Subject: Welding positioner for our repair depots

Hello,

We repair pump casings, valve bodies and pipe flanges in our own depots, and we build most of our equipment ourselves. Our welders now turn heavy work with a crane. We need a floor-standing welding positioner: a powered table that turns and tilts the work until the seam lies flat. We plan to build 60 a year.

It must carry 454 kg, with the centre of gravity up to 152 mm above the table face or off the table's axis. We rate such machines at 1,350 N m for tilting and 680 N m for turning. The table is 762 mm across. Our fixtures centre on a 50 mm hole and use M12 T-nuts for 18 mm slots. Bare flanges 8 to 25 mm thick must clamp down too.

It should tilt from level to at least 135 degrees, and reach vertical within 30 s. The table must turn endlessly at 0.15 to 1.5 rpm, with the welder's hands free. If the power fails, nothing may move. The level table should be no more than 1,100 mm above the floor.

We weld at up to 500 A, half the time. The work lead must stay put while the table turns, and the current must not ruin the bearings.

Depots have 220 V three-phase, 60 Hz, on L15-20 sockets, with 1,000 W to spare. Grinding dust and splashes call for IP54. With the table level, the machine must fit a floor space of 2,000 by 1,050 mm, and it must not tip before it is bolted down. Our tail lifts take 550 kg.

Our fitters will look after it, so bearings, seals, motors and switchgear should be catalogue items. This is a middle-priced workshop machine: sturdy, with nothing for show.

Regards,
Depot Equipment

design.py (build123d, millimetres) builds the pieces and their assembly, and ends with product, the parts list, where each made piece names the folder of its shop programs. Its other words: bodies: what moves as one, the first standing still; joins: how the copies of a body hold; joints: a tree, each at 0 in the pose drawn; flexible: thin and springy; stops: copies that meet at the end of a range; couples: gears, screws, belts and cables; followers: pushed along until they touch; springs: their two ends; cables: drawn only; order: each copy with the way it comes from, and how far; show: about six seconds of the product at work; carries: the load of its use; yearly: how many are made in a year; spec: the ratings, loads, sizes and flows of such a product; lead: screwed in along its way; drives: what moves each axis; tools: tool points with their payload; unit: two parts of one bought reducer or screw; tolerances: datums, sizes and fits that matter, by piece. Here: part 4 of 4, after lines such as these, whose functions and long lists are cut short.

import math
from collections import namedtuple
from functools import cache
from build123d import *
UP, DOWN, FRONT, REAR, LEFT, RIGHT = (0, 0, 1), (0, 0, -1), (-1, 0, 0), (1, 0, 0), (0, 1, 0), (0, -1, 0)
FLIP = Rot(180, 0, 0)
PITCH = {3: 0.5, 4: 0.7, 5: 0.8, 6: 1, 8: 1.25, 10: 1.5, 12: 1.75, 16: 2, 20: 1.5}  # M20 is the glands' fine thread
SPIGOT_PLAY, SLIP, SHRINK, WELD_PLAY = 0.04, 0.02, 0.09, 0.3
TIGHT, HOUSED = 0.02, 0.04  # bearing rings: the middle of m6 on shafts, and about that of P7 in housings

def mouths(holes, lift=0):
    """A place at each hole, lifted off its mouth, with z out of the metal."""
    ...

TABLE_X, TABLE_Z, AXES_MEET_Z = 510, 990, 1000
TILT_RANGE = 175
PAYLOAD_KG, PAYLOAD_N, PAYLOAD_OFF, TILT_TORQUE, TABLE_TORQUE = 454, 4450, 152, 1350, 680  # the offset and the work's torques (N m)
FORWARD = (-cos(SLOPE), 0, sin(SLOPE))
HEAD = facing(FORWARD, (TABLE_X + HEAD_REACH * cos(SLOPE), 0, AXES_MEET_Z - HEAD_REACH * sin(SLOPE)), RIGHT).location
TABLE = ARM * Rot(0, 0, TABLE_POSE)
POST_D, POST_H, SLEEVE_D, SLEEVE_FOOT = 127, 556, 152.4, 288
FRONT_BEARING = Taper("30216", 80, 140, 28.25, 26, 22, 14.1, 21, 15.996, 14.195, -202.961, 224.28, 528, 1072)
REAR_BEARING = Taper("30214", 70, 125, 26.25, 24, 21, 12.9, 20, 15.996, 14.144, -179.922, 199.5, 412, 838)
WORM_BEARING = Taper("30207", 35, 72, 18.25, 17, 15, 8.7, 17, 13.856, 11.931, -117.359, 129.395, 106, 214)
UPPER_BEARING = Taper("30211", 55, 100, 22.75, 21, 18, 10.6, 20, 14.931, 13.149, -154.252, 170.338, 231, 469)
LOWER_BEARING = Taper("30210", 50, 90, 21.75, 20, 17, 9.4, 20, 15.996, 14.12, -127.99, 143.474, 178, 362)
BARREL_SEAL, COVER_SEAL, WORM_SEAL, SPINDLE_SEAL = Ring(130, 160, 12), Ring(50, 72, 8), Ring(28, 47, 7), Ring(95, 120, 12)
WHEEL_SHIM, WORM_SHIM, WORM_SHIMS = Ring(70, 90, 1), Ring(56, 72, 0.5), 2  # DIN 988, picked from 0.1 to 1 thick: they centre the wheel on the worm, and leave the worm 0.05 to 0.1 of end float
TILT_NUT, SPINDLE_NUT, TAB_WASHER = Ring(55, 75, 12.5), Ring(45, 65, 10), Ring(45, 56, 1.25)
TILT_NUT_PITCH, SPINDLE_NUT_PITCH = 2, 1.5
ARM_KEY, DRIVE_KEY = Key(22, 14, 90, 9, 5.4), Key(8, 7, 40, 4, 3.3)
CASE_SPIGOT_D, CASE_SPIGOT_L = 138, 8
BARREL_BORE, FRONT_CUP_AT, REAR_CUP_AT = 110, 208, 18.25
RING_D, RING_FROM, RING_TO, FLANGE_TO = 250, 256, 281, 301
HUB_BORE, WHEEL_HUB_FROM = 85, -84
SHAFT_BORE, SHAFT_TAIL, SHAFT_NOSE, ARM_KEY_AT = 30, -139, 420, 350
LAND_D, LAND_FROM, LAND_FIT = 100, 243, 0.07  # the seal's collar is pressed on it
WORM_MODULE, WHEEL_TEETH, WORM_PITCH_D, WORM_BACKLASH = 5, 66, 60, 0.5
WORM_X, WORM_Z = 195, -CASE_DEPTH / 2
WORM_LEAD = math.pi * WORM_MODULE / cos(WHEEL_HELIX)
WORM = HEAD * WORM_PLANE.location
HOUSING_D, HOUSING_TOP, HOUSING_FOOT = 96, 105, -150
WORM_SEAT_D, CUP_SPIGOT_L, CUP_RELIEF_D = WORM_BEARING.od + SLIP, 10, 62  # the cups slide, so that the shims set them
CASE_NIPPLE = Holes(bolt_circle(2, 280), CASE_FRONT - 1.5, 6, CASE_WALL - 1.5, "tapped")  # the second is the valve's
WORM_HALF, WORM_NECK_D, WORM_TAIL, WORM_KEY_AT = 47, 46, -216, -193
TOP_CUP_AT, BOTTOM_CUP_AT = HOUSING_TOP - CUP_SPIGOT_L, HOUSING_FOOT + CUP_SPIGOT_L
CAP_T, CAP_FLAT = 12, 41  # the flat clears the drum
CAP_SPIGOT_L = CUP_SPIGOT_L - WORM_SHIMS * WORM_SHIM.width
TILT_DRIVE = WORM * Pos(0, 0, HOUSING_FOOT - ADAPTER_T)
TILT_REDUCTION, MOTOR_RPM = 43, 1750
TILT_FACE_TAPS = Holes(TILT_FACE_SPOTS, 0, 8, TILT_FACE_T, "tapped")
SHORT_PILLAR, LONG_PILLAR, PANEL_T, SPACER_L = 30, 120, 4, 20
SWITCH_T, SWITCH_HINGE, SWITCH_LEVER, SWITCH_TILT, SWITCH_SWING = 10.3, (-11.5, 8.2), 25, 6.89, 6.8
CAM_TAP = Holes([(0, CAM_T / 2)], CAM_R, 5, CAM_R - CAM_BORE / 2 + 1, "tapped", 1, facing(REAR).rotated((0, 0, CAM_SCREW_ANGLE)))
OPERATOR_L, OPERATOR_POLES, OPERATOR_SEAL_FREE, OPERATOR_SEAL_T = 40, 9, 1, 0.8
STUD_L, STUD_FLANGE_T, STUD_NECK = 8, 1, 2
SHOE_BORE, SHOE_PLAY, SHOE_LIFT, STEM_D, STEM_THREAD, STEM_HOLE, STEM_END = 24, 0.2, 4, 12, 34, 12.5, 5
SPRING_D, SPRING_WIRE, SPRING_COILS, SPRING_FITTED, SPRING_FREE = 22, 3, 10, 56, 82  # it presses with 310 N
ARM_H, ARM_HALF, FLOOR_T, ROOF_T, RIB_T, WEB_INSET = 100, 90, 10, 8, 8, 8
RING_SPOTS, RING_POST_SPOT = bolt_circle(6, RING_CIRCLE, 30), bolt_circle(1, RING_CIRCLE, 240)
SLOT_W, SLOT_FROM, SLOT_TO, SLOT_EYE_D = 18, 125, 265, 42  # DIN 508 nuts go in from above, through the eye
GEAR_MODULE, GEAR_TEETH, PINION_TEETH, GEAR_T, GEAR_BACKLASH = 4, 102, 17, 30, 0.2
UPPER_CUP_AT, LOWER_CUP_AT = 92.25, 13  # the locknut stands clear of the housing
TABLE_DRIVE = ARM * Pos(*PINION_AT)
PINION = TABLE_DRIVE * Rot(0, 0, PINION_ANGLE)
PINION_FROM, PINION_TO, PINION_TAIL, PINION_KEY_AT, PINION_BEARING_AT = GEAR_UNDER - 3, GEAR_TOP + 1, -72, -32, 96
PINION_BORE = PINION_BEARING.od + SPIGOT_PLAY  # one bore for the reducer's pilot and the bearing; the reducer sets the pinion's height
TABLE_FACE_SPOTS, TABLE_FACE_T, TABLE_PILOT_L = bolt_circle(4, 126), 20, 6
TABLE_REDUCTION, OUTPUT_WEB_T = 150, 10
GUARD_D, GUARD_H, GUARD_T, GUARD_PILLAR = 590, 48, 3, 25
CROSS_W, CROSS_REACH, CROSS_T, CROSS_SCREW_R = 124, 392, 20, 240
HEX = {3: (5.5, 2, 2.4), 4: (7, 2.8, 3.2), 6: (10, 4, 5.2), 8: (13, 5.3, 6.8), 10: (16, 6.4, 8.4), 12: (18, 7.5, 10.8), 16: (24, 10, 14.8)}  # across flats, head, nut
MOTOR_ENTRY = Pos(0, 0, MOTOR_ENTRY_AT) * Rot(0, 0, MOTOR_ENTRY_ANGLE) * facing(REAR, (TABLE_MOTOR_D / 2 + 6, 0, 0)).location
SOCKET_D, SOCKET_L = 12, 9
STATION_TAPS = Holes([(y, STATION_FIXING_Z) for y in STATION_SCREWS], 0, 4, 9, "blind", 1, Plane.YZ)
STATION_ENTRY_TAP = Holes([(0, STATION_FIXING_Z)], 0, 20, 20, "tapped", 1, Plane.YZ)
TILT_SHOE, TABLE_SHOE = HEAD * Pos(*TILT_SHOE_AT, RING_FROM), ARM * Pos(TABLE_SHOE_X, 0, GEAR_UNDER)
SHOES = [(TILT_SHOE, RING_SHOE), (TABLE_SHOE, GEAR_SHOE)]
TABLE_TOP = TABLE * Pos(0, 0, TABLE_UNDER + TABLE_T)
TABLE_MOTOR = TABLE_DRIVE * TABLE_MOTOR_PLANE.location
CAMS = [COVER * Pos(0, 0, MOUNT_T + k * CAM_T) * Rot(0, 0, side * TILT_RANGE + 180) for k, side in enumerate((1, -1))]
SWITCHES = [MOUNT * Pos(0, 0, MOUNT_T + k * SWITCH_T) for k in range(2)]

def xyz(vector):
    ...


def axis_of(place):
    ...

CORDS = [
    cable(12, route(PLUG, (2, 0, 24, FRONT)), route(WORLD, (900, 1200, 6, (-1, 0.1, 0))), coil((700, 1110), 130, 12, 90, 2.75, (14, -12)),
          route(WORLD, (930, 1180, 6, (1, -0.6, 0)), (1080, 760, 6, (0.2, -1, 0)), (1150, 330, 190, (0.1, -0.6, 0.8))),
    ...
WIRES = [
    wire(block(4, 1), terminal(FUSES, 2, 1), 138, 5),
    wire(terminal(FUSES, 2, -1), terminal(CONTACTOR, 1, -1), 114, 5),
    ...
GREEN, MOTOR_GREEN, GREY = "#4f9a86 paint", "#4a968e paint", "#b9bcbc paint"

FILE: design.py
S235, S355, DC01, C45, ALLOY = "mild steel S235", "structural steel S355", "steel DC01", "steel C45", "alloy steel 42CrMo4"
BACK, HEAD_UP, HEAD_DOWN = xyz(-Vector(FORWARD)), axis_of(WORM), axis_of(WORM * FLIP)


def made(material, finish, *names):
    return {name: {"folder": name.lower().replace(" ", "_"), "material": material, "finish": finish} for name in names}


def bought(name, material, finish, grams, *threads):
    return {"bought": name, "material": material, "finish": finish, "grams": grams, **({"threads": list(threads)} if threads else {})}


def thread(d, start, end, male=False, pitch=None):
    return {"male": male, "d": d, "pitch": pitch or PITCH[d], "from": [0, 0, start], "to": [0, 0, end]}


def tapped(holes):
    return [{**thread(holes.d, 0, 0), "from": xyz(a.position), "to": xyz(b.position)} for a, b in zip(mouths(holes), mouths(holes, -holes.depth))]


def taper_bearing(name, size):
    sold_as = f"taper roller bearing {size.name}, {size.bore} x {size.od} x {size.t}"
    return {f"{name} {ring}": bought(sold_as, "bearing steel 100Cr6", "ground steel", grams) for ring, grams in (("cup", size.cup_grams), ("cone", size.cone_grams))}


def shaft_seal(size, grams):
    return bought(f"rotary shaft seal {size.bore} x {size.od} x {size.width}, type A, nbr", "rubber", "black rubber", grams)


def shim_ring(size, grams):
    return bought(f"shim ring {size.bore} x {size.od} x {size.width}, steel, DIN 988", "steel", "steel", grams)


def key_steel(key):
    return bought(f"parallel key DIN6885 A {key.b} x {key.h} x {key.length}, steel C45", C45, "bright steel", round(0.0075 * key.b * key.h * key.length))


def standoff(d, length, stud=0):
    kind, foot = (f"male-female, stud {stud}", thread(d, 0, -stud, True)) if stud else ("female-female", thread(d, 0, 2 * d))
    return bought(f"hexagon standoff M{d} x {length}, {kind}, {HEX[d][0]} across flats, steel", "steel", "zinc steel", round(0.0067 * HEX[d][0] ** 2 * length),
                  foot, thread(d, length, length - 2 * d))


def control(name, finish, grams):
    return bought(f"{name}, one-piece, for a 22 mm hole", "PA6", finish, grams, thread(22, 0, -14, True, 1.5))


def fits(*seats):
    """Seats (diameter, z, band) round a piece's own axis."""
    return {"general": "ISO 2768-mK", "features": [{"at": [0, d / 2, z], "size": band, "ra": 1.6} for d, z, band in seats]}


def faces(r, *heights):
    """Shoulders that set a pair of bearings."""
    return {"general": "ISO 2768-mK", "features": [{"at": [0, r, z], "place": 0.05} for z in heights]}


def one(*names):
    return [f"{name}-1" for name in names]


def each(name, last, first=1):
    return [f"{name}-{k}" for k in range(first, last + 1)]


def joined(how, base, *copies):
    return [[copy, base, how] for copy in copies]


def put(copies, way=None, travel=60):
    return {"put": copies, **({"from": list(way), "travel": travel} if way else {})}


def put_by(copies, *moves):
    """Moves are (way, length), from the place outward."""
    return {"put": copies, "path": [xyz(Vector(way) * length) for way, length in moves]}


def group(name, way, travel, *steps):
    return {"group": name, "steps": list(steps)}, put([f"@{name}"], way, travel)


def earthed(k, way):
    """The steps that put on an earth stud and what it carries; the first two lugs and washers are the panels'."""
    return [put([copy], way, 10) for copy in (f"Earth stud-{k}", f"Earth lug-{k + 2}", f"Earth lock washer-{k + 2}", f"Earth nut-{k}")]


def hinge(name, on, moves, place, limits=None):
    return {"name": name, "type": "hinge", "on": on, "moves": moves, "at": xyz(place.position), "axis": axis_of(place), **({"range": limits} if limits else {})}


TILT_GEARMOTOR = f"geared brake motor 0.37 kW 220 V three-phase {MOTOR_RPM} rpm, cycloidal reducer {TILT_REDUCTION}:1, 4 N m brake"
TABLE_GEARMOTOR = f"geared DC motor 0.37 kW 180 V {MOTOR_RPM} rpm with suppressed brushes, self-locking worm and planetary reducer {TABLE_REDUCTION}:1, 2 N m spring-applied brake"
TILT_TRIP = 2700  # N m at which the motor relay trips; the motor's 2.02 N m gives 2300, at an efficiency of 0.4
TABLE_RATED, TABLE_LIMIT = 800, 1200  # N m from the motor's 2.02 N m at an efficiency of 0.44, and at the controller's current limit
PINION_BALLS = "sealed ball bearing 6207-2RS, 35 x 72 x 17"
MICROSWITCH = "roller-lever limit switch, changeover, 10 A 250 V"
FOOT_SWITCH = "hold-to-run foot switch with ribbed pedal, 15 A 250 V"
FRAME_PLATES = ("Toe cap", "Seat", "Gusset", "Post cap", "Right cheek", "Left cheek", "Back plate")
FRAME_SECTIONS = ("Right leg", "Left leg", "Front crossmember", "Middle crossmember", "Rear crossmember")
ARM_WEBS = ("Long web", "Short web", "Cross web", "Raking web", "Bracket rib")
ARM_PLATES = ("Arm floor", "Arm roof", *ARM_WEBS, "Nose plate", "Shelf", "Guide rib", "Root plate", "Eye pad", "Reducer pad")
ARM_ROUNDS = ("Arm hub", "Spindle housing", "Pinion housing")
STANDARD = {  # all screws of the drives, arm, table and cover go in with thread lock, which also seals the holes that are tapped through
    "ISO7380 M4x8": ("Nameplate screw", "Switchgear screw", "Earth screw", "Station screw"), "ISO7380 M4x10": ("Mount screw",), "ISO7380 M6x10": ("Clip screw",),
    "ISO7380 M6x12": ("Lid screw", "Guard screw", "Pillar screw", "Hatch screw"), "ISO7380 M6x20": ("Side panel screw",),
    "ISO4762 M3x25": ("Switch screw",), "ISO4762 M5x20": ("Cover screw",), "ISO4762 M6x20": ("Guide screw",), "ISO4762 M6x35": ("Spindle cap screw",),
    "ISO4762 M8x25": ("Adapter screw",), "ISO4762 M8x35": ("Tilt reducer screw",), "ISO4762 M8x40": ("Holder screw",), "ISO4762 M10x30": ("Case screw", "Pinion screw", "Reducer screw"),
    "ISO4762 M10x40": ("Rim screw", "Ring screw"), "ISO4762 M10x45": ("Post screw",),
    "ISO10642 M10x60": ("Table screw",), "ISO10642 M12x45": ("Cross screw",), "ISO4026 M5x16": ("Cam screw",), "ISO4026 M12x40": ("Heel screw",), "ROD M12x60": ("Work stud",),
    "ISO4017 M8x25": ("Worm cap bolt",), "ISO4017 M10x40": ("Lead bolt",), "ISO4017 M16x80": ("Jaw bolt",),
    "ISO4032 M4": ("Earth nut",), "ISO4032 M10": ("Lead nut",), "ISO4035 M10": ("Lead thin nut",), "ISO4032 M12": ("Stem nut", "Work stud nut"),
    "ISO7089 M6": ("Gasket washer", "Guide washer"), "ISO7089 M8": ("Holder washer",), "ISO7089 M10": ("Ring washer", "Lead washer"), "ISO7089 M12": ("Work lead washer",)}

product = {
    "name": "Two-axis welding positioner, 454 kg, 762 mm table",
    "yearly": 60,
    "pieces": {
        **made(S235, GREEN, *FRAME_SECTIONS, *FRAME_PLATES, *ARM_PLATES, "Skirt", "Slot trough", "Case cover", "Worm cap", "Drive adapter", "Spindle cap", "Arm hatch", "Guard floor"),
        **made(S355, GREEN, "Post", "Sleeve", "Barrel", *ARM_ROUNDS),
        **made("cast iron", GREEN, "Gear case"),
        **made(S235, "#7d776f steel", "Arm flange", "Return ring"),
        **made(S355, "#3c4644 steel", "Table"),
        **made(S235, "blackened steel", "Work cross", "Jaw", "Limit cam", "Switch mount"),
        **made("cast iron", "cast iron", "Wheel hub"),
        **made(C45, "steel", "Tilt shaft", "Seal collar", "Spindle", "Table gear"),
        **made(ALLOY, "steel", "Worm", "Pinion"),
        **made("phosphor bronze", "bronze", "Worm wheel rim"),
        **made("copper", "copper", "Return shoe", "Table shoe", "Ring post"),  # the shoes' tracks are bare, under graphite contact grease
        **made("phenolic laminate", GREEN, "Shoe holder", "Shoe guide"),
        **made("phenolic laminate", "#5a3a20 plastic", "Ring insulator"),
        **made("spring steel", "steel", "Shoe spring"),
        **made(DC01, GREY, "Control box", "Control lid"),
        **made(DC01, GREEN, "Side box", "Side lid", "Guard rim"),
        **made("galvanised steel DX51D", "zinc steel", "Control panel", "Side panel"),
        **made("aluminium 5052-H32", "#e6e6e2 paint", "Nameplate"),
        **made("aluminium 5052-H32", "black paint", "Switch plate"),
        **made("card", "card", "Case gasket"),  # oil-proof jointing paper
        **made("foam", "black foam", "Box gasket", "Station gasket", "Control lid gasket", "Side lid gasket"),  # closed cells
        **{name: {"bought": size} for size, names in STANDARD.items() for name in names},
        **taper_bearing("Front bearing", FRONT_BEARING), **taper_bearing("Rear bearing", REAR_BEARING), **taper_bearing("Worm bearing", WORM_BEARING),
        **taper_bearing("Upper bearing", UPPER_BEARING), **taper_bearing("Lower bearing", LOWER_BEARING),
        "Pinion bearing outer ring": bought(PINION_BALLS, "bearing steel 100Cr6", "ground steel", 190),
        "Pinion bearing inner ring": bought(PINION_BALLS, "bearing steel 100Cr6", "ground steel", 100),

        "Barrel seal": shaft_seal(BARREL_SEAL, 160), "Cover seal": shaft_seal(COVER_SEAL, 37), "Worm seal": shaft_seal(WORM_SEAL, 18), "Spindle seal": shaft_seal(SPINDLE_SEAL, 100),
        "Arm key": key_steel(ARM_KEY), "Drive key": key_steel(DRIVE_KEY), "Wheel shim": shim_ring(WHEEL_SHIM, 20), "Worm shim": shim_ring(WORM_SHIM, 6),
        "Tilt locknut": bought("shaft nut KMK 11 with locking insert, M55 x 2", "steel", "steel", 170, thread(TILT_NUT.bore, 0, TILT_NUT.width, pitch=TILT_NUT_PITCH)),
        "Spindle locknut": bought("shaft nut KM 9, M45 x 1.5", "steel", "steel", 120, thread(SPINDLE_NUT.bore, 0, SPINDLE_NUT.width, pitch=SPINDLE_NUT_PITCH)),
        "Tab washer": bought("tab washer MB 9, DIN 5406", "steel", "steel", 15),  # one outer tab is bent into the nut once the bearings are set; it is drawn flat
        "Jaw washer": bought("conical seat DIN 6319 G, M16", "steel", "blackened steel", 48), "Jaw ball washer": bought("spherical washer DIN 6319 C, M16", "steel", "blackened steel", 13),
        "Relief valve": bought("grease relief valve M6, opens at 0.3 bar", "steel", "zinc steel", 4, thread(6, 0, -5.5, True)),
        "Drain plug": bought("screw plug DIN908 M20x1.5, steel, hexagon socket 10", S235, "zinc steel", 42, thread(20, 0, -14, True)),
        "Guard plug": {**bought("hole plug 30 mm, flat head 35, panel 0.8 to 3.2", "pa66", "black plastic", 2.65), "flexible": True},
        "Cable bush": bought("plain bush 20 x 26 x 20, nylon", "PA6", "white plastic", 5),
        "Lead clip": bought("P-clip 17 mm, band 15 wide, rubber-lined steel, M6", "steel", "zinc steel", 11),
        "Ring bush": bought("insulating flanged bush M10, sleeve 19, glass-filled nylon", "PA6-GF30", "black plastic", 2.5),
        "Lead bush": bought("insulating flanged bush M10, sleeve 3.8, glass-filled nylon", "PA6-GF30", "black plastic", 1.5),
        "Ring lug": bought("tubular cable lug 95 mm2, M10, angled 90 degrees", "copper", "tin", 55), "Nose lug": bought("tubular cable lug 95 mm2, M10", "copper", "tin", 55),
        "Braid lug": bought("pressed palm for flat braid 95 mm2, M12", "copper", "tin", 22),
        "Motor plug": bought("keyed angled cable plug M12 K, 5 pins, 630 V, 12 A", "PA6", "black plastic", 35, thread(SOCKET_D, 0, SOCKET_L + 1, pitch=1)),
        "Grease nipple": bought("cone-head grease nipple M6", "steel", "zinc steel", 3, thread(6, 0, -5.5, True)),
        "Eye bolt": bought("eye bolt DIN580 M12, 340 kg, steel C15E", "forged steel C15E", "#5a4a3c steel", 163, thread(12, 0, -20.5, True)),
        "Cover pin": bought("slotted spring pin ISO 8752 4 x 20, heavy duty, 11.24 kN", "spring steel", "oiled spring steel", 1.2),
        "Hub pin": bought("slotted spring pin ISO 8752 8 x 24, heavy duty, 42.76 kN", "spring steel", "oiled spring steel", 5.6),
        "Slot nut": bought("T-slot nut DIN 508, 18 x M12", "steel", "blackened steel", 85, thread(12, 10, -10)),
        "Tilt reducer": bought(TILT_GEARMOTOR, "cast iron", MOTOR_GREEN, 7000, *tapped(TILT_FACE_TAPS)),
        "Tilt reducer output": bought(TILT_GEARMOTOR, "steel", "steel", 1200),
        "Tilt motor": bought(TILT_GEARMOTOR, "aluminium", MOTOR_GREEN, 9500),
        "Tilt motor rotor": bought(TILT_GEARMOTOR, "steel", "steel", 3500),
        "Rotation reducer": bought(TABLE_GEARMOTOR, "aluminium", GREEN, 7500),
        "Rotation reducer output": bought(TABLE_GEARMOTOR, "steel", "steel", 1700),
        "Rotation motor": bought(TABLE_GEARMOTOR, "steel", MOTOR_GREEN, 8500,
                                 {**thread(SOCKET_D, 0, 0, True, 1), "from": xyz(MOTOR_ENTRY.position), "to": xyz((MOTOR_ENTRY * Pos(0, 0, SOCKET_L)).position)}),
        "Rotation motor rotor": bought(TABLE_GEARMOTOR, "steel", "steel", 3000),
        "Return lead": bought("welding earth lead 95 mm2, 600 A at half duty, with two lugs", "copper", GREEN, 480),
        "Short pillar": standoff(6, SHORT_PILLAR, 10), "Long pillar": standoff(6, LONG_PILLAR, 12), "Side box pillar": standoff(6, SPACER_L, 10),
        "Side lid pillar": standoff(6, LONG_PILLAR), "Guard pillar": standoff(6, GUARD_PILLAR, ROOF_T),
        "Bonded seal": bought("bonded seal M6, 6.7 x 11 x 1, nitrile, 400 bar", "steel", "zinc steel", 0.3),
        "Panel spacer": bought("spacer sleeve 6.4 x 12 x 6, steel", "steel", "zinc steel", 4),
        "Limit switch": bought(MICROSWITCH, "pbt", "black plastic", 6.1), "Limit switch lever": bought(MICROSWITCH, "stainless steel 304", "stainless steel", 0.84),
        "Main contactor": bought("three-pole contactor 9 A, coil 24 V DC 3 W", "PA6", "dark grey plastic", 230),
        "Reversing contactor": bought("interlocked reversing pair of three-pole contactors 9 A, coils 24 V DC 3 W", "PA6", "dark grey plastic", 490),
        "Overload relay": bought("electronic motor relay 0.5 to 2.5 A, with thermal trip, shear-pin trip on shaft power in 0.1 s, and remote reset", "PA6", "dark grey plastic", 180),
        "Phase relay": bought("phase-sequence and phase-loss relay 208 to 480 V, contact 5 A", "PA6", "light grey plastic", 80),
        "Fuse holder": bought("three-pole fuse holder with 10 A fuses, 10 x 38", "PA6", "light grey plastic", 190),
        "Power supply": bought("enclosed power supply 220 V to 24 V DC, 1.5 A", "PC", "light grey plastic", 160),
        "Speed controller": bought("four-quadrant thyristor DC speed controller 220 V to 180 V, 4 A, with current limit", "aluminium", "aluminium", 340),
        "Terminal block": bought("terminal block, 24 ways in three decks, 17 A 400 V", "PA6", "black plastic", 90),
        "Link block": bought("terminal block, 15 ways in three decks, 17 A 400 V", "PA6", "black plastic", 56),
        "Relay": bought("plug-in relay with four changeover contacts 5 A, coil 24 V DC 1 W, in a socket with screw terminals", "PA6", "dark grey plastic", 85),
        "Speed knob": control("potentiometer 5 k 1 W with knob", "black plastic", 40),
        "Direction switch": control("selector switch, three positions, two poles, 6 A 250 V", "black plastic", 40),
        "Start button": control("push button, 6 A 250 V", "#1e2a22 plastic", 30),
        "Reset button": control("push button, 6 A 250 V", "#b9bcbc plastic", 30),
        "Emergency stop button": control("emergency stop button, latching, 6 A 250 V", "#8a1c16 plastic", 50),
        "Control seal": bought("sealing washer 22 x 29 x 1 for panel controls, nitrile", "rubber NBR", "black rubber", 0.4),
        "Control nut": bought("ring nut M22 x 1.5 for panel controls", "PA6", "black plastic", 2, thread(22, 0, 8, pitch=1.5)),
        "Tilt button station": bought("push button station, two hold-to-run buttons, 6 A 250 V, IP65", "aluminium", GREY, 380, *tapped(STATION_TAPS), *tapped(STATION_ENTRY_TAP)),
        "Cable gland": bought("cable gland M20 x 1.5, cable 7 to 13 mm, nylon, IP68", "pa6", "black plastic", 13, thread(20, 0, -9, True)),
        "Gland nut": bought("cable gland locknut M20 x 1.5, nylon", "pa6", "black plastic", 2, thread(20, 0, 6)),
        "Station bush": bought("male conduit bush M20 x 1.5, brass", "brass", "brass", 18, thread(20, 0, -10, True)),
        "Earth lug": bought("crimp ring lug 2.5 mm2, M4", "copper", "tin", 1), "Earth lock washer": bought("serrated lock washer DIN 6798 A 4.3", "spring steel", "zinc steel", 0.2),
        "Earth stud": bought("weld stud M4 x 8, ISO 13918 PT, steel 4.8, copper plated", S235, "copper plated steel", 0.7, thread(4, STUD_NECK, STUD_L, True)),
        "Foot switch": bought(FOOT_SWITCH, "steel", "#cfcfc8 paint", 300), "Foot switch pedal": bought(FOOT_SWITCH, "steel", "#cfcfc8 paint", 150),
        "Mains plug": bought("locking mains plug L15-20P, three-phase, 20 A 250 V", "PA6", "#d8d4c0 plastic", 150),
    },
    "bodies": {
        "frame": one("Seat"),
        "arm": [*one(*ARM_PLATES, *ARM_ROUNDS, "Arm flange", "Tilt shaft", "Arm key", "Seal collar", "Front bearing cone", "Rear bearing cone", "Wheel shim", "Wheel hub", "Worm wheel rim",
                     "Tilt locknut", "Eye bolt", "Upper bearing cup", "Lower bearing cup", "Spindle seal", "Spindle cap",
                     "Pinion bearing outer ring", "Rotation reducer", "Rotation motor", "Motor plug", "Arm hatch", "Cable bush", "Guard floor", "Guard rim", "Guard plug",
                     "Return ring", "Ring insulator", "Ring post", "Ring lug", "Post screw", "Nose lug", "Return lead", "Lead bolt", "Lead nut", "Lead thin nut", "Shoe guide", "Table shoe"),
                *(copy for name in ("Hub pin", "Limit cam", "Cam screw", "Lead bush", "Lead washer", "Lead clip", "Clip screw") for copy in each(name, 2)),
                *(copy for name in ("Guard pillar", "Guard screw", "Spindle cap screw", "Reducer screw", "Hatch screw") for copy in each(name, 4)),
                *(copy for name in ("Ring bush", "Ring washer", "Ring screw") for copy in each(name, 6)),
                *each("Rim screw", 8), *each("Guide washer", 3), *each("Guide screw", 3), *each("Stem nut", 4, 3), "Shoe spring-2", "Grease nipple-4", "Cable gland-9", "Gland nut-9"],
        "table": [*one("Table", "Skirt", "Spindle", "Table gear", "Upper bearing cone", "Lower bearing cone", "Tab washer", "Spindle locknut", "Work cross"), *each("Table screw", 8),
                  *(copy for name in ("Slot trough", "Cross screw", "Slot nut", "Jaw", "Jaw washer", "Jaw ball washer", "Jaw bolt") for copy in each(name, 4)), *each("Heel screw", 8)],
        "worm": [*one("Worm", "Drive key", "Tilt reducer output"), *each("Worm bearing cone", 2)],
        "tilt rotor": one("Tilt motor rotor"),
        "pinion": [*one("Pinion", "Pinion bearing inner ring", "Pinion screw", "Rotation reducer output"), "Drive key-2"],
        "rotation rotor": one("Rotation motor rotor"),
        "tilt shoe": [*one("Return shoe", "Braid lug"), *each("Stem nut", 2)],
        "first limit lever": ["Limit switch lever-1"],
        "second limit lever": ["Limit switch lever-2"],
    },
    "joins": [  # the welds are MIG fillets; those of the skirt, the troughs and the guard are stitched
        *(join for leg in one("Right leg", "Left leg") for join in joined("weld", leg, *one("Front crossmember", "Middle crossmember", "Rear crossmember", "Seat"))),
        ["Toe cap-1", "Right leg-1", "weld"], ["Toe cap-2", "Left leg-1", "weld"],
        *joined("weld", "Seat-1", *one("Middle crossmember", "Rear crossmember", "Post"), *each("Gusset", 4)),
        *joined("weld", "Post-1", *each("Gusset", 4), "Sleeve-1"),
        *joined("weld", "Sleeve-1", *one("Post cap", "Right cheek", "Left cheek")),
        *(join for cheek in one("Right cheek", "Left cheek") for join in joined("weld", cheek, *one("Back plate", "Barrel"))),
        *joined("weld", "Arm floor-1", *one(*ARM_WEBS, "Spindle housing", "Pinion housing", "Reducer pad", "Nose plate", "Root plate")),
        *joined("weld", "Arm roof-1", *one(*ARM_WEBS, "Spindle housing", "Pinion housing", "Nose plate", "Root plate")),
        *joined("weld", "Nose plate-1", *one("Shelf", "Guide rib")), ["Guide rib-1", "Shelf-1", "weld"],
        *joined("weld", "Cross web-1", *one("Long web", "Short web", "Raking web", "Bracket rib")),
        *joined("weld", "Root plate-1", *one("Long web", "Raking web", "Arm hub")), *joined("weld", "Nose plate-1", *one("Long web", "Short web")),
        ["Arm flange-1", "Arm hub-1", "weld"], ["Eye pad-1", "Arm roof-1", "weld"],
        *([stud, sheet, "weld"] for stud, sheet in zip(each("Earth stud", 5), one("Case cover", "Control box", "Control lid", "Side box", "Side lid"))),  # by stud gun
        *joined("weld", "Table-1", "Skirt-1", *each("Slot trough", 4)), ["Guard rim-1", "Guard floor-1", "weld"],
        *joined("press", "Barrel-1", *one("Front bearing cup", "Rear bearing cup", "Barrel seal")),
        ["Arm hub-1", "Tilt shaft-1", "press"],  # the hub is heated to 200 C and shrunk on
        *joined("press", "Tilt shaft-1", *one("Seal collar", "Front bearing cone", "Rear bearing cone")),
        *joined("press", "Worm-1", *each("Worm bearing cone", 2)), *joined("press", "Root plate-1", *each("Hub pin", 2)), ["Cable bush-1", "Root plate-1", "glue"], ["Guard plug-1", "Guard floor-1", "snap"],
        ["Worm seal-1", "Drive adapter-1", "press"], ["Cover seal-1", "Case cover-1", "press"],
        *joined("press", "Spindle housing-1", *one("Upper bearing cup", "Lower bearing cup", "Spindle seal")),
        *joined("press", "Spindle-1", *one("Upper bearing cone", "Lower bearing cone")),
        ["Pinion bearing inner ring-1", "Pinion-1", "press"], *(join for piece in one("Gear case", "Case cover") for join in joined("press", piece, *each("Cover pin", 2))),
        ["Pinion bearing outer ring-1", "Pinion housing-1", "glue"],  # retaining compound
        ["Control lid gasket-1", "Control lid-1", "glue"], ["Side lid gasket-1", "Side lid-1", "glue"], ["Switch plate-1", "Control box-1", "glue"],  # self-adhesive
    ],
    "joints": [
        hinge("tilt", "frame", "arm", HEAD, [-TILT_RANGE, TILT_RANGE]),
        hinge("rotation", "arm", "table", TABLE_TOP),
        hinge("worm", "frame", "worm", WORM),
        hinge("tilt rotor", "frame", "tilt rotor", TILT_DRIVE),
        hinge("pinion", "arm", "pinion", TABLE_DRIVE),
        hinge("rotation rotor", "arm", "rotation rotor", TABLE_MOTOR),
        {**hinge("tilt shoe", "frame", "tilt shoe", TILT_SHOE, [-SHOE_LIFT, 0]), "type": "slide"},
        *(hinge(name, "frame", name, place * Pos(*SWITCH_HINGE, SWITCH_T / 2) * FLIP, [0, SWITCH_SWING]) for name, place in zip(("first limit lever", "second limit lever"), SWITCHES)),
    ],
    "stops": [{"joint": "tilt shoe", "at": at, "between": one("Return shoe", piece)} for at, piece in ((-SHOE_LIFT, "Shoe holder"), (0, "Return ring"))],
    "couples": [
        {"follows": "worm", "drive": "tilt", "ratio": -WHEEL_TEETH, "between": one("Worm", "Worm wheel rim")},
        {"follows": "tilt rotor", "drive": "worm", "ratio": -TILT_REDUCTION, "between": one("Tilt motor rotor", "Tilt reducer output"), "unit": True},
        {"follows": "pinion", "drive": "rotation", "ratio": -GEAR_TEETH / PINION_TEETH, "between": one("Pinion", "Table gear")},
        {"follows": "rotation rotor", "drive": "pinion", "ratio": TABLE_REDUCTION, "between": one("Rotation motor rotor", "Rotation reducer output"), "unit": True},
    ],
    "followers": [{"joint": "first limit lever", "between": ["Limit switch lever-1", "Limit cam-1"], "toward": -1},
                  {"joint": "second limit lever", "between": ["Limit switch lever-2", "Limit cam-2"], "toward": -1}],
    "springs": [{"copy": f"Shoe spring-{k}", "from": [body, xyz((place * Pos(0, 0, -shoe.body - SPRING_FITTED)).position)], "to": [shoe_body, xyz((place * Pos(0, 0, -shoe.body)).position)]}
                for k, body, shoe_body, (place, shoe) in zip((1, 2), ("frame", "arm"), ("tilt shoe", "arm"), SHOES)],
    "tolerances": {
        "Barrel": fits((REAR_BEARING.od - HOUSED, REAR_CUP_AT - 10, "JS7"), (FRONT_BEARING.od - HOUSED, FRONT_CUP_AT + 10, "JS7")),
        "Tilt shaft": fits((REAR_BEARING.bore + TIGHT, REAR_CUP_AT - 10, "js6"), (FRONT_BEARING.bore + TIGHT, FRONT_CUP_AT + 10, "js6"), (LAND_D + LAND_FIT, RING_FROM, "h6"),
                           (HUB_BORE + SHRINK, ARM_KEY_AT, "h6")),
        "Seal collar": fits((LAND_D, LAND_FROM + 6, "H7")),
        "Arm hub": fits((HUB_BORE, ARM_KEY_AT - RING_TO, "H7")),
        "Spindle": fits((LOWER_BEARING.bore + TIGHT, LOWER_CUP_AT - 10, "js6"), (UPPER_BEARING.bore + TIGHT, UPPER_CUP_AT + 10, "js6")),
        "Spindle housing": fits((LOWER_BEARING.od - HOUSED, LOWER_CUP_AT - 10, "JS7"), (UPPER_BEARING.od - HOUSED, UPPER_CUP_AT + 10, "JS7")),
        "Pinion housing": fits((PINION_BORE, PINION_BEARING_AT + 8, "H7")),
        "Gear case": {"general": "ISO 2768-mK", "datums": [[CASE_SPIGOT_D / 2 + 25, 0, 0], [0, CASE_SPIGOT_D / 2, -8]],
                      "features": [*({"at": [WORM_X + WORM_SEAT_D / 2, y, WORM_Z], "size": "H7", "position": 0.1, "ra": 1.6} for y in (TOP_CUP_AT - 8, BOTTOM_CUP_AT + 8)),
                                   *({"at": [WORM_X + CAP_FLAT, y, WORM_Z], "place": 0.1} for y in (HOUSING_TOP, HOUSING_FOOT))]},
        "Worm": faces(WORM_NECK_D / 2 - 3, BOTTOM_CUP_AT + WORM_BEARING.t, TOP_CUP_AT - WORM_BEARING.t),
        "Worm cap": faces(WORM_SEAT_D / 2 - 3, -CAP_SPIGOT_L),
        "Drive adapter": faces(WORM_SEAT_D / 2 - 3, CUP_SPIGOT_L),
    },
    "drives": [
        {"joint": "tilt", "by": one("Tilt motor", "Tilt motor rotor"), "rated": TILT_TORQUE, "peak": TILT_TRIP, "speed": round(6 * MOTOR_RPM / (TILT_REDUCTION * WHEEL_TEETH), 1), "brake": True},
        {"joint": "rotation", "by": one("Rotation motor", "Rotation motor rotor"), "rated": TABLE_RATED, "peak": TABLE_LIMIT, "speed": round(6 * MOTOR_RPM * PINION_TEETH / (TABLE_REDUCTION * GEAR_TEETH), 1), "brake": True},
    ],
    "tools": [{"on": "Table-1", "at": [TABLE_X, 0, TABLE_Z], "payload_kg": PAYLOAD_KG}],
    "carries": [{"on": one("Table"), "newtons": PAYLOAD_N}],
    # 220 V three-phase, 5 A: plug, mains cord, side box's terminals, power link, control box's terminals, 10 A fuses, main contactor.
    #   The phase relay watches the cord. Its contact lies in relay K1's coil circuit, by the control link, so nothing runs and no brake is freed on a reversed supply or with a phase lost.
    #   Tilt motor (1.9 A) and its brake: interlocked reversing pair, motor relay, terminals, tilt motor cable. The brake closes without power.
    #   The motor relay trips on heat, and within 0.1 s if the work meets something; the button on the lid resets it.
    # 0 to 180 V DC either way, 2.6 A, limited to 4: speed controller, fed from the main contactor through the control link.
    #   Its output comes back through the control link, and goes by the cable in the tilt shaft to the rotation motor's plug.
    # 24 V DC, 1.5 A: power supply behind the fuses, two plug-in relays. The start button latches relay K1, which feeds the main contactor's coil, the tilt buttons and the foot switch;
    #   the stop button, the phase relay or a power loss drops it. Each tilt button works its contactor through normally closed contacts of relay K2 and of its limit switch; both coils return through the motor relay's contact.
    #   The foot switch works relay K2, which enables the speed controller, frees the rotation motor's brake and cuts off the tilt buttons, so that only one motor runs; the speed knob and the direction switch give it its reference.
    # Earth: a core in every cord and motor cable, and a wire from the terminals to each panel, box and lid and to the gear case's cover.
    # Welding return, 600 A at half duty: table gear, table shoe, return lead, cable under the arm, post, return ring, shoe, braid, stud for the work lead.
    #   From the table shoe on it is insulated, so neither the bearings, nor the gears, nor the earth cores lie in parallel with it.
    "cables": CORDS + WIRES,
    "order": [  # head, arm and table are stress-relieved and machined after welding; cones are warmed and go on their shafts on the bench, or from an open end
        put(one("Right leg")),
        put(one("Front crossmember", "Middle crossmember"), UP, 120),
        put(one("Left leg"), LEFT),
        put(one("Rear crossmember"), REAR),
        put(each("Toe cap", 2), UP, 120),
        put(one("Seat"), UP),
        put(one("Post"), UP),
        put(each("Gusset", 4), UP, POST_H),
        *group("head", UP, 300, put(one("Sleeve")), put(one("Post cap"), UP), put(one("Right cheek"), RIGHT), put(one("Back plate"), LEFT, 120), put(one("Left cheek"), LEFT),
               put(one("Barrel"), HEAD_UP)),
        put(one("Nameplate"), FRONT),
        put(each("Nameplate screw", 4), FRONT, 20),
        put(one("Front bearing cup"), FORWARD),
        put(one("Barrel seal"), FORWARD),
        put(one("Rear bearing cup"), BACK),
        *group("arm", FORWARD, 420,
               put(one("Arm floor")),
               put(one("Spindle housing", "Pinion housing"), UP, 140),
               put(one("Reducer pad"), DOWN, 30),
               put(one("Long web", "Short web", "Bracket rib"), UP, 140),
               put(one("Cross web"), UP, 140),
               put(one("Raking web"), UP, 140),
               *group("roof", UP, 60, put(one("Arm roof")), put(one("Eye pad"), DOWN, 20)),
               put(one("Nose plate"), FRONT),
               *group("shelf", FRONT, 60, put(one("Shelf")), put(one("Guide rib"), UP, 100)),
               put(one("Root plate"), BACK),
               put(each("Hub pin", 2), BACK, 20),
               put(one("Arm hub"), BACK),
               put(one("Arm flange"), BACK),
               *group("shaft", BACK, 180, put(one("Tilt shaft")), put(one("Arm key"), RIGHT, 20)),
               put(one("Seal collar"), BACK, 410),
               put(one("Front bearing cone"), BACK, 390),
               put(one("Ring insulator"), BACK, 430),
               put(one("Return ring"), BACK, 430),
               *(put_by([f"{name}-{k}"], (FORWARD, 45), ((HEAD * Pos(x, y)).position - HEAD.position, 2))
                 for name in ("Ring bush", "Ring washer", "Ring screw") for k, (x, y) in enumerate(RING_SPOTS, 1)),
               *(put_by([copy], (FORWARD, 50), (HEAD_DOWN, 100)) for copy in one("Ring post", "Ring lug", "Lead washer", "Post screw")),
               put_by(one("Cable bush"), (FORWARD, 26), ((-1, 0, -0.4), 76), (DOWN, 80)),
               put(one("Eye bolt"), UP, 30)),
        put(one("Rear bearing cone"), BACK, 180),
        put(one("Wheel shim"), BACK, 150),
        put(one("Gear case"), BACK, 200),
        put(each("Case screw", 8), BACK, 130),
        *group("wheel", BACK, 150, put(one("Wheel hub")), put(one("Worm wheel rim"), FORWARD, 80), put(each("Rim screw", 8), BACK, 60)),
        put(one("Tilt locknut"), BACK, 70),
        {"group": "worm", "steps": [put(one("Worm")), put(one("Worm bearing cone"), HEAD_UP, 40)]},
        {**put_by(["@worm"], (HEAD_UP, 8 * WORM_LEAD), (HEAD_UP, 220)), "lead": round(WORM_LEAD, 4), "at": xyz(WORM.position)},  # it is wound in through the wheel's teeth
        put(["Worm bearing cone-2"], HEAD_DOWN, 120),
        put(["Worm bearing cup-2"], HEAD_DOWN, 120),
        *group("adapter", HEAD_DOWN, 110, put(one("Drive adapter")), put(one("Worm seal"), HEAD_UP, 30)),
        put(each("Adapter screw", 4), HEAD_DOWN, 40),
        put(one("Worm bearing cup"), HEAD_UP, 40),
        *(put([copy], HEAD_UP, 90) for copy in each("Worm shim", WORM_SHIMS)),
        put(one("Worm cap"), HEAD_UP, 100),
        put(each("Worm cap bolt", 4), HEAD_UP, 100),
        put(one("Drive key"), LEFT, 20),
        put_by(one("Tilt reducer", "Tilt reducer output", "Tilt motor", "Tilt motor rotor"), (HEAD_DOWN, 47.5), (RIGHT, 250)),
        put(each("Tilt reducer screw", 4), HEAD_UP, 40),
        put(one("Case gasket"), BACK),
        *group("cover", BACK, 60, put(one("Case cover")), put(one("Cover seal"), FORWARD, 20), *earthed(1, BACK)),
        put(each("Cover pin", 2), BACK, 30),
        put(each("Cover screw", 8), BACK, 30),
        put(["Grease nipple-1"], LEFT, 20),
        *(put_by([copy], (FORWARD, 16), ((HEAD * Pos(x, y)).position - HEAD.position, 1))
          for copy, (x, y) in zip(("Grease nipple-2", "Relief valve-1"), CASE_NIPPLE.spots)),
        put_by(one("Drain plug"), (FORWARD, 50), (HEAD_DOWN, 80)),
        put(["Grease nipple-3"], BACK, 20),
        *group("tilt shoe", RIGHT, 80, put(one("Shoe holder")), put(one("Shoe spring"), FORWARD, 100), put(one("Return shoe"), FORWARD, 180),
               *(put([copy], BACK, 60) for copy in ("Work stud-1", "Work stud nut-1", "Braid lug-2", "Work lead washer-1", "Work stud nut-2", "Stem nut-2", "Braid lug-1", "Stem nut-1"))),
        put(each("Holder washer", 2), RIGHT, 50),
        put(each("Holder screw", 2), RIGHT, 50),
        *group("hatch", DOWN, 30, put(one("Arm hatch")), put(["Cable gland-9"], DOWN, 20), put(["Gland nut-9"], UP, 20)),
        put(each("Hatch screw", 4), DOWN, 20),
        put(each("Lead clip", 2), DOWN, 20),
        put(each("Clip screw", 2), DOWN, 20),
        *group("pinion", UP, 200, put(one("Pinion")), put(one("Pinion bearing outer ring", "Pinion bearing inner ring"), DOWN, 200)),
        put(["Drive key-2"], xyz(PINION.x_axis.direction), 20),
        put(one("Rotation reducer", "Rotation reducer output", "Rotation motor", "Rotation motor rotor"), DOWN, 90),
        *(put_by([copy], (DOWN, 30.3), ((x, y, 0), 0.5)) for copy, (x, y) in zip(each("Reducer screw", 4), TABLE_FACE_SPOTS)),
        put(one("Pinion screw"), DOWN, 150),
        put_by(one("Motor plug"), (axis_of(TABLE_MOTOR * MOTOR_ENTRY), 12), (LEFT, 100)),
        put(one("Upper bearing cup"), UP),
        put(one("Lower bearing cup"), DOWN, 30),
        put(one("Spindle seal"), UP, 20),
        put(each("Guard pillar", 4), UP, 20),
        *group("guard", UP, 60, put(one("Guard floor")), put(one("Guard rim"), UP, 20)),
        put(each("Guard screw", 4), UP, 20),
        put(one("Guard plug"), DOWN, 20),
        *group("table", UP, 170, put(one("Table")), put(each("Slot trough", 4), DOWN), put(one("Skirt"), DOWN), put(one("Spindle"), DOWN), put(one("Table gear"), DOWN, 200),
               put(each("Table screw", 8), UP), put(one("Upper bearing cone"), DOWN, 150)),
        put(one("Lower bearing cone"), DOWN, 50),
        put(one("Tab washer"), DOWN, 30),
        put(one("Spindle locknut"), DOWN, 30),
        *group("table shoe", DOWN, 140, put(one("Shoe guide")), put(["Shoe spring-2"], UP, 100), put(one("Table shoe"), UP, 150), put(["Stem nut-4"], DOWN, 40)),
        put(each("Guide washer", 3), DOWN, 30),
        put(each("Guide screw", 3), DOWN, 30),
        put(one("Lead bush"), FRONT, 20),
        put_by(["Lead bush-2"], (REAR, 5), (DOWN, 30)),
        put(one("Return lead"), DOWN, 22),
        put(["Stem nut-3"], DOWN, 20),
        put(one("Lead thin nut"), RIGHT, 50),
        put_by(["Lead washer-2"], (REAR, 5), (DOWN, 30)),
        put_by(one("Lead bolt"), (REAR, 41), (DOWN, 30)),
        put(one("Nose lug"), FRONT, 20),
        put(one("Lead nut"), FRONT, 20),
        put(one("Spindle cap"), DOWN, 30),
        put(each("Spindle cap screw", 4), DOWN, 40),
        put(["Grease nipple-4"], DOWN, 20),
        *(put_by([copy], (-(TABLE * Rot(0, 0, 90 * k)).x_axis.direction, CROSS_SCREW_R - SLOT_FROM), (UP, 40)) for k, copy in enumerate(each("Slot nut", 4))),
        put(one("Work cross"), UP),
        *(put(each(name, count), UP, 90) for name, count in (("Cross screw", 4), ("Jaw", 4), ("Heel screw", 8), ("Jaw washer", 4), ("Jaw ball washer", 4), ("Jaw bolt", 4))),
        put(one("Box gasket"), BACK),
        put(each("Gasket washer", 4), BACK, 10),
        *group("control box", BACK, 60, put(one("Control box")), *earthed(2, HEAD_DOWN),
               put(one("Station gasket"), RIGHT, 10), put(each("Gasket washer", 6, 5), RIGHT, 10), put(one("Tilt button station"), RIGHT, 20),
               put(one("Station bush"), LEFT, 15), put_by(each("Station screw", 2), (LEFT, 20), (BACK, 150)),
               put(each("Cable gland", 3), HEAD_DOWN, 20), put(each("Gland nut", 3), HEAD_UP, 20)),
        put(each("Short pillar", 4), BACK, 20),
        *(step for k in (1, 2) for step in (put([f"Limit cam-{k}"], BACK, 40), put([f"Cam screw-{k}"], axis_of(CAMS[k - 1] * mouths(CAM_TAP)[0]), 20))),
        *group("panel", BACK, 130, put(one("Control panel")), put(["Cable gland-8"], BACK, 20), put(["Gland nut-8"], FORWARD, 20),
               put(one("Earth lock washer"), BACK, 10), put(one("Earth lug"), BACK, 10),
               put([*one("Main contactor", "Reversing contactor", "Overload relay", "Fuse holder", "Power supply", "Terminal block", "Link block"), *each("Relay", 2)], BACK, 20),
               put([*each("Switchgear screw", 18), "Earth screw-1"], BACK, 20)),
        {"group": "switches", "steps": [put(one("Switch mount")), *(put([f"Limit switch-{k}", f"Limit switch lever-{k}"], BACK, 20) for k in (1, 2)), put(each("Switch screw", 2), BACK, 30)]},
        put_by(["@switches"], (RIGHT, 2), (BACK, 160)),
        put(each("Mount screw", 2), BACK, 160),
        put(one("Switch plate"), LEFT, 20),
        put(each("Control seal", 4), LEFT, 10),
        put(one("Speed knob", "Direction switch", "Start button", "Emergency stop button"), LEFT, 50),
        put_by(each("Control nut", 4), (RIGHT, OPERATOR_L - 1), (BACK, 100)),
        put(each("Long pillar", 4), BACK, 130),
        *group("control lid", BACK, 60, put(one("Control lid")), *earthed(3, FORWARD), put(one("Control lid gasket"), FORWARD, 20),
               put(["Control seal-5"], BACK, 10), put(one("Reset button"), BACK, 50), put(["Control nut-5"], FORWARD, 50)),
        put(each("Bonded seal", 4), BACK, 10),
        put(each("Lid screw", 4), BACK, 20),
        put(each("Side box pillar", 3), LEFT, 20),
        put(each("Bonded seal", 7, 5), LEFT, 10),
        *group("side box", LEFT, 30, put(one("Side box")), *earthed(4, HEAD_DOWN), put(each("Cable gland", 5, 4), HEAD_DOWN, 20), put(each("Gland nut", 5, 4), HEAD_UP, 20),
               put(each("Cable gland", 7, 6), BACK, 20), put(each("Gland nut", 7, 6), FORWARD, 20)),
        put(each("Panel spacer", 3), LEFT, 20),
        *group("side panel", LEFT, 130, put(one("Side panel")), put(["Earth lock washer-2"], LEFT, 10), put(["Earth lug-2"], LEFT, 10),
               put([*one("Speed controller", "Phase relay"), "Terminal block-2"], LEFT, 20), put([*each("Switchgear screw", 24, 19), "Earth screw-2"], LEFT, 20),
               put(each("Side lid pillar", 4), LEFT, 20), put(each("Pillar screw", 4), RIGHT, 20)),
        put(each("Side panel screw", 3), LEFT, 30),
        *group("side lid", LEFT, 30, put(one("Side lid")), *earthed(5, RIGHT), put(one("Side lid gasket"), RIGHT, 20)),
        put(each("Bonded seal", 11, 8), LEFT, 10),
        put(each("Lid screw", 8, 5), LEFT, 20),
        put(one("Foot switch", "Foot switch pedal"), UP),
        put(one("Mains plug"), UP),
    ],
    "show": [{"move": {"rotation": 90}, "seconds": 1.2}, {"move": {"tilt": 95}, "seconds": 1.6}, {"move": {"rotation": 360}, "seconds": 2, "steady": True},
             {"move": {"tilt": -95}, "seconds": 2}, {"move": {"tilt": 0}, "seconds": 1.2}],
    "spec": {"grams": 478000, "volts": 220, "watts": 1000, "ip": 54,
             "loads": [{"on": "Table-1", "newtons": PAYLOAD_N, "way": list(DOWN), "at": [TABLE_X - PAYLOAD_OFF, 0, TABLE_Z]},
                       {"joint": "tilt", "newton_metres": TILT_TORQUE}, {"joint": "rotation", "newton_metres": TABLE_TORQUE}]},
}
